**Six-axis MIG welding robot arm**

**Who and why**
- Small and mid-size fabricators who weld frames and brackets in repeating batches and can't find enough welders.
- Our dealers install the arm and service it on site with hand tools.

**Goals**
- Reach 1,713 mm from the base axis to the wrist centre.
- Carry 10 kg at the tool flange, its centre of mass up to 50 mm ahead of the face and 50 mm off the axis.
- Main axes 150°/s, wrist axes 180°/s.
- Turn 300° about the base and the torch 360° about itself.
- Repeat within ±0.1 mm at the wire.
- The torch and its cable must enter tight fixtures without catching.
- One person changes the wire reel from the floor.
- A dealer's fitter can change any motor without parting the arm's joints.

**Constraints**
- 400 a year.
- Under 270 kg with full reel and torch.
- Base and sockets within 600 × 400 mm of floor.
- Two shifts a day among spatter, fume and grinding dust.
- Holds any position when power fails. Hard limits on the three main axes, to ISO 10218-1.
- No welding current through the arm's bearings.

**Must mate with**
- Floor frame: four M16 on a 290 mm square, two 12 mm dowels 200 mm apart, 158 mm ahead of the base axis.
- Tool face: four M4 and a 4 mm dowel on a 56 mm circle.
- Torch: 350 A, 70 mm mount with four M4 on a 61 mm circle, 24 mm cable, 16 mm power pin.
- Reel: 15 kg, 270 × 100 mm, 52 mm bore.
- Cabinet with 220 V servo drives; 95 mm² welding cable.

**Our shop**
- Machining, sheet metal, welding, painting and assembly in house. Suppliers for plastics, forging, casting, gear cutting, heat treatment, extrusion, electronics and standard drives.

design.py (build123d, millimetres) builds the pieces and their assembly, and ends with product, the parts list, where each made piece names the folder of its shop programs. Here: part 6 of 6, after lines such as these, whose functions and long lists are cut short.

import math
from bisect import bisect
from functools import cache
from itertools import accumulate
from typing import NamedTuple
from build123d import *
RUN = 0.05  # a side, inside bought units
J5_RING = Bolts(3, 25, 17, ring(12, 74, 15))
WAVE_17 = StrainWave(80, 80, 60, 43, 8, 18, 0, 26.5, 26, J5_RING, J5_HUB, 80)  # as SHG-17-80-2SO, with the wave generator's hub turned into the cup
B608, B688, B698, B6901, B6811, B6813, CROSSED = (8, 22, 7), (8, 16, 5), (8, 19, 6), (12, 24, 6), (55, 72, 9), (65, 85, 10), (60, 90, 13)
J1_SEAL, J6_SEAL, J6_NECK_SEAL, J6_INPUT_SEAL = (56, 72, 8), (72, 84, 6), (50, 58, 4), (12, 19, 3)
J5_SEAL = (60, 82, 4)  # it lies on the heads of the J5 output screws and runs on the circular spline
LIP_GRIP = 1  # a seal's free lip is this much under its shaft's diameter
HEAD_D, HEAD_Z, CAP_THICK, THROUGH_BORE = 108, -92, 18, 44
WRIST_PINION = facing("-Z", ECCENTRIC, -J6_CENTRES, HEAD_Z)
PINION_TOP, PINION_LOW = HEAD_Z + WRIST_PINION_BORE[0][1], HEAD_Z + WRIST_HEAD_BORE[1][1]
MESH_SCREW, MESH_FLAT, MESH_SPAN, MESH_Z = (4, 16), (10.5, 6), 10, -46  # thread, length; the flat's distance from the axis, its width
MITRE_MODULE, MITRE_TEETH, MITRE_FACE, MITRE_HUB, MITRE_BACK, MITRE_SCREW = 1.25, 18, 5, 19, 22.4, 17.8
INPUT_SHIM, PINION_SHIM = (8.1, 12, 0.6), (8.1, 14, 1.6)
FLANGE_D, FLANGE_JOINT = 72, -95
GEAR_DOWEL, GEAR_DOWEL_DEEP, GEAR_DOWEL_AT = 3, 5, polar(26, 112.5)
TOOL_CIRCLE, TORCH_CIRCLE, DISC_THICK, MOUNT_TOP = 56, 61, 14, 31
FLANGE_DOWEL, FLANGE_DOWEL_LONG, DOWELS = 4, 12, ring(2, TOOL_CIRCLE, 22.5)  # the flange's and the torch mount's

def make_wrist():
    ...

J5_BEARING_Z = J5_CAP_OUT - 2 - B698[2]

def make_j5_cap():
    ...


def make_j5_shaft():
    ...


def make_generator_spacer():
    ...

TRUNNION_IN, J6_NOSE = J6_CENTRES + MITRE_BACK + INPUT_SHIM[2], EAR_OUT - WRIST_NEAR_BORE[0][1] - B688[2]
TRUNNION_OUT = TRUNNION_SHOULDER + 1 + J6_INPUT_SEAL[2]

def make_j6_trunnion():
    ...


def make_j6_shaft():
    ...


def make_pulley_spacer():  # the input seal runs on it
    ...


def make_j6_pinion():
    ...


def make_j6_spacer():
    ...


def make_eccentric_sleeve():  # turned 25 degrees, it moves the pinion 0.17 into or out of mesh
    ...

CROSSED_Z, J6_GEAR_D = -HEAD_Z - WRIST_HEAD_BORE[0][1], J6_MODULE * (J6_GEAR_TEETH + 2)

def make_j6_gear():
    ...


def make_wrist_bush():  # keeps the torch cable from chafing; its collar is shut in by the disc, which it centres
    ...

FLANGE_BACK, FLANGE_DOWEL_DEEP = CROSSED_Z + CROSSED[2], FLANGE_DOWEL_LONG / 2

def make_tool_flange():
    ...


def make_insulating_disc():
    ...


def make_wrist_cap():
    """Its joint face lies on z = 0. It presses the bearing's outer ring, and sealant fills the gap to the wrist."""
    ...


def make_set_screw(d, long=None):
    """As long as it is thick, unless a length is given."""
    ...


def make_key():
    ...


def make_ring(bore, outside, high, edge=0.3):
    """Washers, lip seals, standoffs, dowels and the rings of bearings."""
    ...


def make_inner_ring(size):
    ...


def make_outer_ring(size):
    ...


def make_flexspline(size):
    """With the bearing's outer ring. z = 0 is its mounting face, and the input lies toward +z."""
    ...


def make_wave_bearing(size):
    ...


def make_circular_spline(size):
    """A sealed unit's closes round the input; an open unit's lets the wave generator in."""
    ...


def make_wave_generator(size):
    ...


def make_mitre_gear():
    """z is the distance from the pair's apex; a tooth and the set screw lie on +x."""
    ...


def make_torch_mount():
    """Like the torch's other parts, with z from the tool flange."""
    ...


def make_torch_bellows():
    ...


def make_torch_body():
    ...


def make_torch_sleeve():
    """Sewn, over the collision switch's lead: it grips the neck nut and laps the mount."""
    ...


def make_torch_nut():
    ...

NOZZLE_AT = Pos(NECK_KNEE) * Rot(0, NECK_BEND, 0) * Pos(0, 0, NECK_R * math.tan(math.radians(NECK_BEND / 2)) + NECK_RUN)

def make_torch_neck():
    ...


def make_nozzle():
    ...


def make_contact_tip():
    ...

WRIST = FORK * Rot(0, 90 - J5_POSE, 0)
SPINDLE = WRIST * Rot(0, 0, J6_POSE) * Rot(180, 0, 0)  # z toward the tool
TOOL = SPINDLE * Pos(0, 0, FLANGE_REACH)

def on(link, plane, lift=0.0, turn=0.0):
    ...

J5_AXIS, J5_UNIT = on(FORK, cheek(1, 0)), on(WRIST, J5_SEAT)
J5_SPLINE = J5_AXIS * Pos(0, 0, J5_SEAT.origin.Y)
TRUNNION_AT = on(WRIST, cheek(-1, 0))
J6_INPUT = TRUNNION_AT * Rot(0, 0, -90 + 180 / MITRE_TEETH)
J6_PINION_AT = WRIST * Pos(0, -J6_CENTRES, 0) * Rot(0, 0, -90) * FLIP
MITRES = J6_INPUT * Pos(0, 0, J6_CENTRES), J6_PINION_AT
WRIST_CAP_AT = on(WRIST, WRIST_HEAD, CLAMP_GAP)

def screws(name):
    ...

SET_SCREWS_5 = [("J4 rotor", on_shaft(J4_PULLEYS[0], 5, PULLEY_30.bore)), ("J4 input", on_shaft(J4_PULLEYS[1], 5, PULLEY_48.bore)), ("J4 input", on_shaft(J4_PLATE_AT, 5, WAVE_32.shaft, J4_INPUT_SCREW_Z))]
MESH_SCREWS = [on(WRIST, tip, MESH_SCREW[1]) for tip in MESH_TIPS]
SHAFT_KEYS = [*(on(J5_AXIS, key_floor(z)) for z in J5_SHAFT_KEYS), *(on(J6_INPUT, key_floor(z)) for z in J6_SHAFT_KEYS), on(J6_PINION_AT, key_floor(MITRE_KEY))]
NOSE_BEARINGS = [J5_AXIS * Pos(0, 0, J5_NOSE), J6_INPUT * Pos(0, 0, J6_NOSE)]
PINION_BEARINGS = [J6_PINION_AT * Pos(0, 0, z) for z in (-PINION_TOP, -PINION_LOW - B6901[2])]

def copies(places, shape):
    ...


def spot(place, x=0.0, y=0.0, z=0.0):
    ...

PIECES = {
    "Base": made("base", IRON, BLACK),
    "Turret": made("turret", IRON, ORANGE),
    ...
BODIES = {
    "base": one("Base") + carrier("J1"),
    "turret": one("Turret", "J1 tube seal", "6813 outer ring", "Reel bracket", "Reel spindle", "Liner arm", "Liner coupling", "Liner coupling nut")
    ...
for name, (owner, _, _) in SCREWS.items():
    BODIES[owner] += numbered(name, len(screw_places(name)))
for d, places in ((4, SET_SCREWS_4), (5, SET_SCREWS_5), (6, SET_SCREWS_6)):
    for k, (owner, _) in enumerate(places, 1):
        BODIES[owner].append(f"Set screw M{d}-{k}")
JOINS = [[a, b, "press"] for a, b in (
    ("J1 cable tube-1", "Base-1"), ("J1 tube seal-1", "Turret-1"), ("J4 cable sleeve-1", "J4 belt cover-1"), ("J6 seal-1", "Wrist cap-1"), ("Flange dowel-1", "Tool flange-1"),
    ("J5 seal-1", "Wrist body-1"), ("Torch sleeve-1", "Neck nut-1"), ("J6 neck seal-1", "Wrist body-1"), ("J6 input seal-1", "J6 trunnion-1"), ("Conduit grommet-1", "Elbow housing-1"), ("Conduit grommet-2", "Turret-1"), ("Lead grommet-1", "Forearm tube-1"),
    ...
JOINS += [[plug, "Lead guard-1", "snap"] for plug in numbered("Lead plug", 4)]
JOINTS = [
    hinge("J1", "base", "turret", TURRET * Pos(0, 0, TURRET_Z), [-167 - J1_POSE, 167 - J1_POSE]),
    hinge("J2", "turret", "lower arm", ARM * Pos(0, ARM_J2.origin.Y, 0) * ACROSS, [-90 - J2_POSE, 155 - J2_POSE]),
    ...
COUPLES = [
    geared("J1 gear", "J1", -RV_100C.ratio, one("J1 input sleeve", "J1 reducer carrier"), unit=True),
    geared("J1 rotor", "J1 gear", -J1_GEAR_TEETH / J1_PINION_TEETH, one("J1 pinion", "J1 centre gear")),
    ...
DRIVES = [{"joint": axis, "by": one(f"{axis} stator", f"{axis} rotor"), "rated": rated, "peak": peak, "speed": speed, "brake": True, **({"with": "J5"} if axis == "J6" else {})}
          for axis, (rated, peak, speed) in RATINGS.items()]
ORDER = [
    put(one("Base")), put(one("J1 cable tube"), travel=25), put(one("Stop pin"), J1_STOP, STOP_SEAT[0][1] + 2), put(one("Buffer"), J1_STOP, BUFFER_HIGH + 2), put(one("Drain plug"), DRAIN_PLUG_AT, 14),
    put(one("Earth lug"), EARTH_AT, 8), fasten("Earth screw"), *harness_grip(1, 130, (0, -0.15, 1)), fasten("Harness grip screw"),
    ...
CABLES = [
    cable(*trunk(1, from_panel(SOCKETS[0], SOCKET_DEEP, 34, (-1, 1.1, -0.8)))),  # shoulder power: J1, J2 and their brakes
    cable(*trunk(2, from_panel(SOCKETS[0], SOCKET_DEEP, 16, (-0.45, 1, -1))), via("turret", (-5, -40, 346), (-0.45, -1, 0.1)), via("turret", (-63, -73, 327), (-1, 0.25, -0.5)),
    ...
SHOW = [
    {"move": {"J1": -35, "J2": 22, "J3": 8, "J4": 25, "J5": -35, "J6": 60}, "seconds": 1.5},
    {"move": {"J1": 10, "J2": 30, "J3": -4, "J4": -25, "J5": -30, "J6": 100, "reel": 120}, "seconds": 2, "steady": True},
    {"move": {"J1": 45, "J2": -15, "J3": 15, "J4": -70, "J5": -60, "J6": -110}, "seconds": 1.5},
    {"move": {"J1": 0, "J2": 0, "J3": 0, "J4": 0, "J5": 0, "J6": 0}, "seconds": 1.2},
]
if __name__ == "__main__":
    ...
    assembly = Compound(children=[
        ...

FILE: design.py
        *copies([place for _, place in SET_SCREWS_5], make_set_screw(5)),  # Set screw M5
        *copies(SHAFT_KEYS, make_key()),  # Key
        J5_AXIS * make_j5_cap(),  # J5 bearing cap-1
        J5_AXIS * make_j5_shaft(),  # J5 input shaft-1
        J5_AXIS * make_generator_spacer(),  # Generator spacer-1
        J5_AXIS * Pos(0, 0, J5_BEARING_Z) * make_inner_ring(B698),  # 698 inner ring-1
        J5_AXIS * Pos(0, 0, J5_BEARING_Z) * make_outer_ring(B698),  # 698 outer ring-1
        J5_UNIT * make_flexspline(WAVE_17),  # J5 flexspline-1
        J5_UNIT * Pos(0, 0, 1) * make_wave_bearing(WAVE_17),  # J5 crossed rollers-1
        J5_SPLINE * make_circular_spline(WAVE_17),  # J5 circular spline-1
        J5_UNIT * Pos(0, 0, J5_RING.grip + J5_RING.d) * make_ring(J5_SEAL[0] - LIP_GRIP, *J5_SEAL[1:]),  # J5 seal-1
        J5_SPLINE * make_wave_generator(WAVE_17),  # J5 wave generator-1
        WRIST * make_wrist(),  # Wrist body-1
        TRUNNION_AT * make_j6_trunnion(),  # J6 trunnion-1
        J6_INPUT * make_j6_shaft(),  # J6 input shaft-1
        J6_INPUT * make_pulley_spacer(),  # Pulley spacer-1
        J6_INPUT * Pos(0, 0, TRUNNION_IN - INPUT_SHIM[2]) * make_ring(*INPUT_SHIM, 0),  # Input shim-1
        J6_INPUT * Pos(0, 0, TRUNNION_IN) * make_inner_ring(B608),  # 608 inner ring-1
        J6_INPUT * Pos(0, 0, TRUNNION_IN) * make_outer_ring(B608),  # 608 outer ring-1

        TRUNNION_AT * Pos(0, 0, TRUNNION_OUT - J6_INPUT_SEAL[2]) * make_ring(J6_INPUT_SEAL[0] - LIP_GRIP, *J6_INPUT_SEAL[1:]),  # J6 input seal-1
        *copies(NOSE_BEARINGS, make_inner_ring(B688)),  # 688 inner ring
        *copies(NOSE_BEARINGS, make_outer_ring(B688)),  # 688 outer ring
        *copies(MITRES, make_mitre_gear()),  # Mitre gear
        J6_PINION_AT * make_j6_pinion(),  # J6 pinion shaft-1
        J6_PINION_AT * Pos(0, 0, MITRE_BACK) * make_ring(*PINION_SHIM, 0),  # Pinion shim-1
        on(WRIST, WRIST_PINION, HEAD_Z) * make_eccentric_sleeve(),  # Eccentric sleeve-1
        *copies(MESH_SCREWS, make_set_screw(*MESH_SCREW)),  # Mesh screw
        J6_PINION_AT * Pos(0, 0, B6901[2] - PINION_TOP) * make_j6_spacer(),  # J6 spacer-1
        *copies(PINION_BEARINGS, make_inner_ring(B6901)),  # 6901 inner ring
        *copies(PINION_BEARINGS, make_outer_ring(B6901)),  # 6901 outer ring
        WRIST_CAP_AT * make_wrist_cap(),  # Wrist cap-1
        SPINDLE * make_j6_gear(),  # J6 gear-1
        SPINDLE * Pos(*GEAR_DOWEL_AT, -FLANGE_JOINT - GEAR_DOWEL_DEEP) * make_ring(0, GEAR_DOWEL, 2 * GEAR_DOWEL_DEEP),  # Gear dowel-1
        SPINDLE * make_wrist_bush(),  # Wrist cable bush-1
        SPINDLE * Pos(0, 0, CROSSED_Z) * make_ring(CROSSED[0], FLANGE_D + 2, CROSSED[2]),  # J6 bearing inner ring-1
        SPINDLE * Pos(0, 0, CROSSED_Z) * make_ring(FLANGE_D + 2 + 2 * RUN, *CROSSED[1:]),  # J6 bearing outer ring-1
        WRIST_CAP_AT * Pos(0, 0, CAP_THICK - J6_SEAL[2]) * make_ring(*J6_SEAL),  # J6 seal-1
        WRIST * Pos(0, 0, PINION_LOW) * make_ring(J6_NECK_SEAL[0] - LIP_GRIP, *J6_NECK_SEAL[1:]),  # J6 neck seal-1
        SPINDLE * make_tool_flange(),  # Tool flange-1
        TOOL * Pos(*DOWELS[0], -FLANGE_DOWEL_DEEP) * make_ring(0, FLANGE_DOWEL, FLANGE_DOWEL_LONG, 0.4),  # Flange dowel-1
        TOOL * make_insulating_disc(),  # Insulating disc-1
        TOOL * make_torch_mount(),  # Collision mount-1
        TOOL * make_torch_bellows(),  # Mount bellows-1
        TOOL * make_torch_sleeve(),  # Torch sleeve-1
        TOOL * make_torch_body(),  # Torch body-1
        TOOL * make_torch_nut(),  # Neck nut-1
        TOOL * make_torch_neck(),  # Torch neck-1
        TOOL * NOZZLE_AT * make_nozzle(),  # Gas nozzle-1
        TOOL * NOZZLE_AT * make_contact_tip(),  # Contact tip-1
        *screws("Sole plate screw"),  # Sole plate screw
        *screws("Panel screw"),  # Panel screw
        *screws("Socket screw"),  # Socket screw
        *screws("Hatch screw"),  # Hatch screw
        *screws("Board screw"),  # Board screw
        *screws("Earth screw"),  # Earth screw
        *screws("Harness grip screw"),  # Harness grip screw
        *screws("J1 output screw"),  # J1 output screw
        *screws("J1 case screw"),  # J1 case screw
        *screws("J1 gear screw"),  # J1 gear screw
        *screws("J1 motor screw"),  # J1 motor screw
        *screws("Harness plate screw"),  # Harness plate screw
        *screws("J2 case screw"),  # J2 case screw
        *screws("J2 motor screw"),  # J2 motor screw
        *screws("J2 draw bolt"),  # J2 draw bolt
        *screws("Reel bracket screw"),  # Reel bracket screw
        *screws("Spindle screw"),  # Spindle screw
        *screws("Liner arm screw"),  # Liner arm screw
        *screws("J2 bumper screw"),  # J2 bumper screw
        *screws("J2 output screw"),  # J2 output screw
        *screws("J3 output screw"),  # J3 output screw
        *screws("Hub cover screw"),  # Hub cover screw
        *screws("Clamp screw"),  # Clamp screw
        *screws("J3 case screw"),  # J3 case screw
        *screws("J3 bumper screw"),  # J3 bumper screw
        *screws("Adapter screw"),  # Adapter screw
        *screws("J3 motor screw"),  # J3 motor screw
        *screws("J3 draw bolt"),  # J3 draw bolt
        *screws("J4 spline screw"),  # J4 spline screw
        *screws("J4 plate screw"),  # J4 plate screw
        *screws("J4 motor screw"),  # J4 motor screw
        *screws("J4 cover screw"),  # J4 cover screw
        *screws("Mouth screw"),  # Mouth screw
        *screws("Clip screw"),  # Clip screw
        *screws("Plug cover screw"),  # Plug cover screw
        *screws("Feeder bracket screw"),  # Feeder bracket screw
        *screws("Feeder screw"),  # Feeder screw
        *screws("J4 output screw"),  # J4 output screw
        *screws("Fork screw"),  # Fork screw
        *screws("Motor plate screw"),  # Motor plate screw
        *screws("Wrist motor screw"),  # Wrist motor screw
        *screws("J5 spline screw"),  # J5 spline screw
        *screws("J5 cap screw"),  # J5 cap screw
        *screws("Lead guard screw"),  # Lead guard screw
        *screws("Far cover screw"),  # Far cover screw
        *screws("Near cover screw"),  # Near cover screw
        *screws("J5 output screw"),  # J5 output screw
        *screws("Trunnion screw"),  # Trunnion screw
        *screws("Retaining screw"),  # Retaining screw
        *screws("Wrist cap screw"),  # Wrist cap screw
        *screws("Flange screw"),  # Flange screw
        *screws("Disc screw"),  # Disc screw
        *screws("Torch screw"),  # Torch screw
    ])

    product = {
        "name": "Six-axis MIG welding robot arm",
        "yearly": 400,
        "pieces": PIECES,
        "bodies": BODIES,
        "joins": JOINS,
        "joints": JOINTS,
        "couples": COUPLES,
        "drives": DRIVES,
        "tools": [{"on": "Tool flange-1", "at": spot(TOOL), "payload_kg": 10}],
        "cables": CABLES,
        "order": ORDER,
        "show": SHOW,
        "stands": False,
        "mounted": ["Base-1"],
        "spec": {"grams": 222000, "volts": 220, "mates": [["Tool flange-1", f"PCD {TOOL_CIRCLE}"], ["Base-1", "holes 290"]]},  # the mass is an estimate: 195 kg of arm, 27 of welding gear
    }
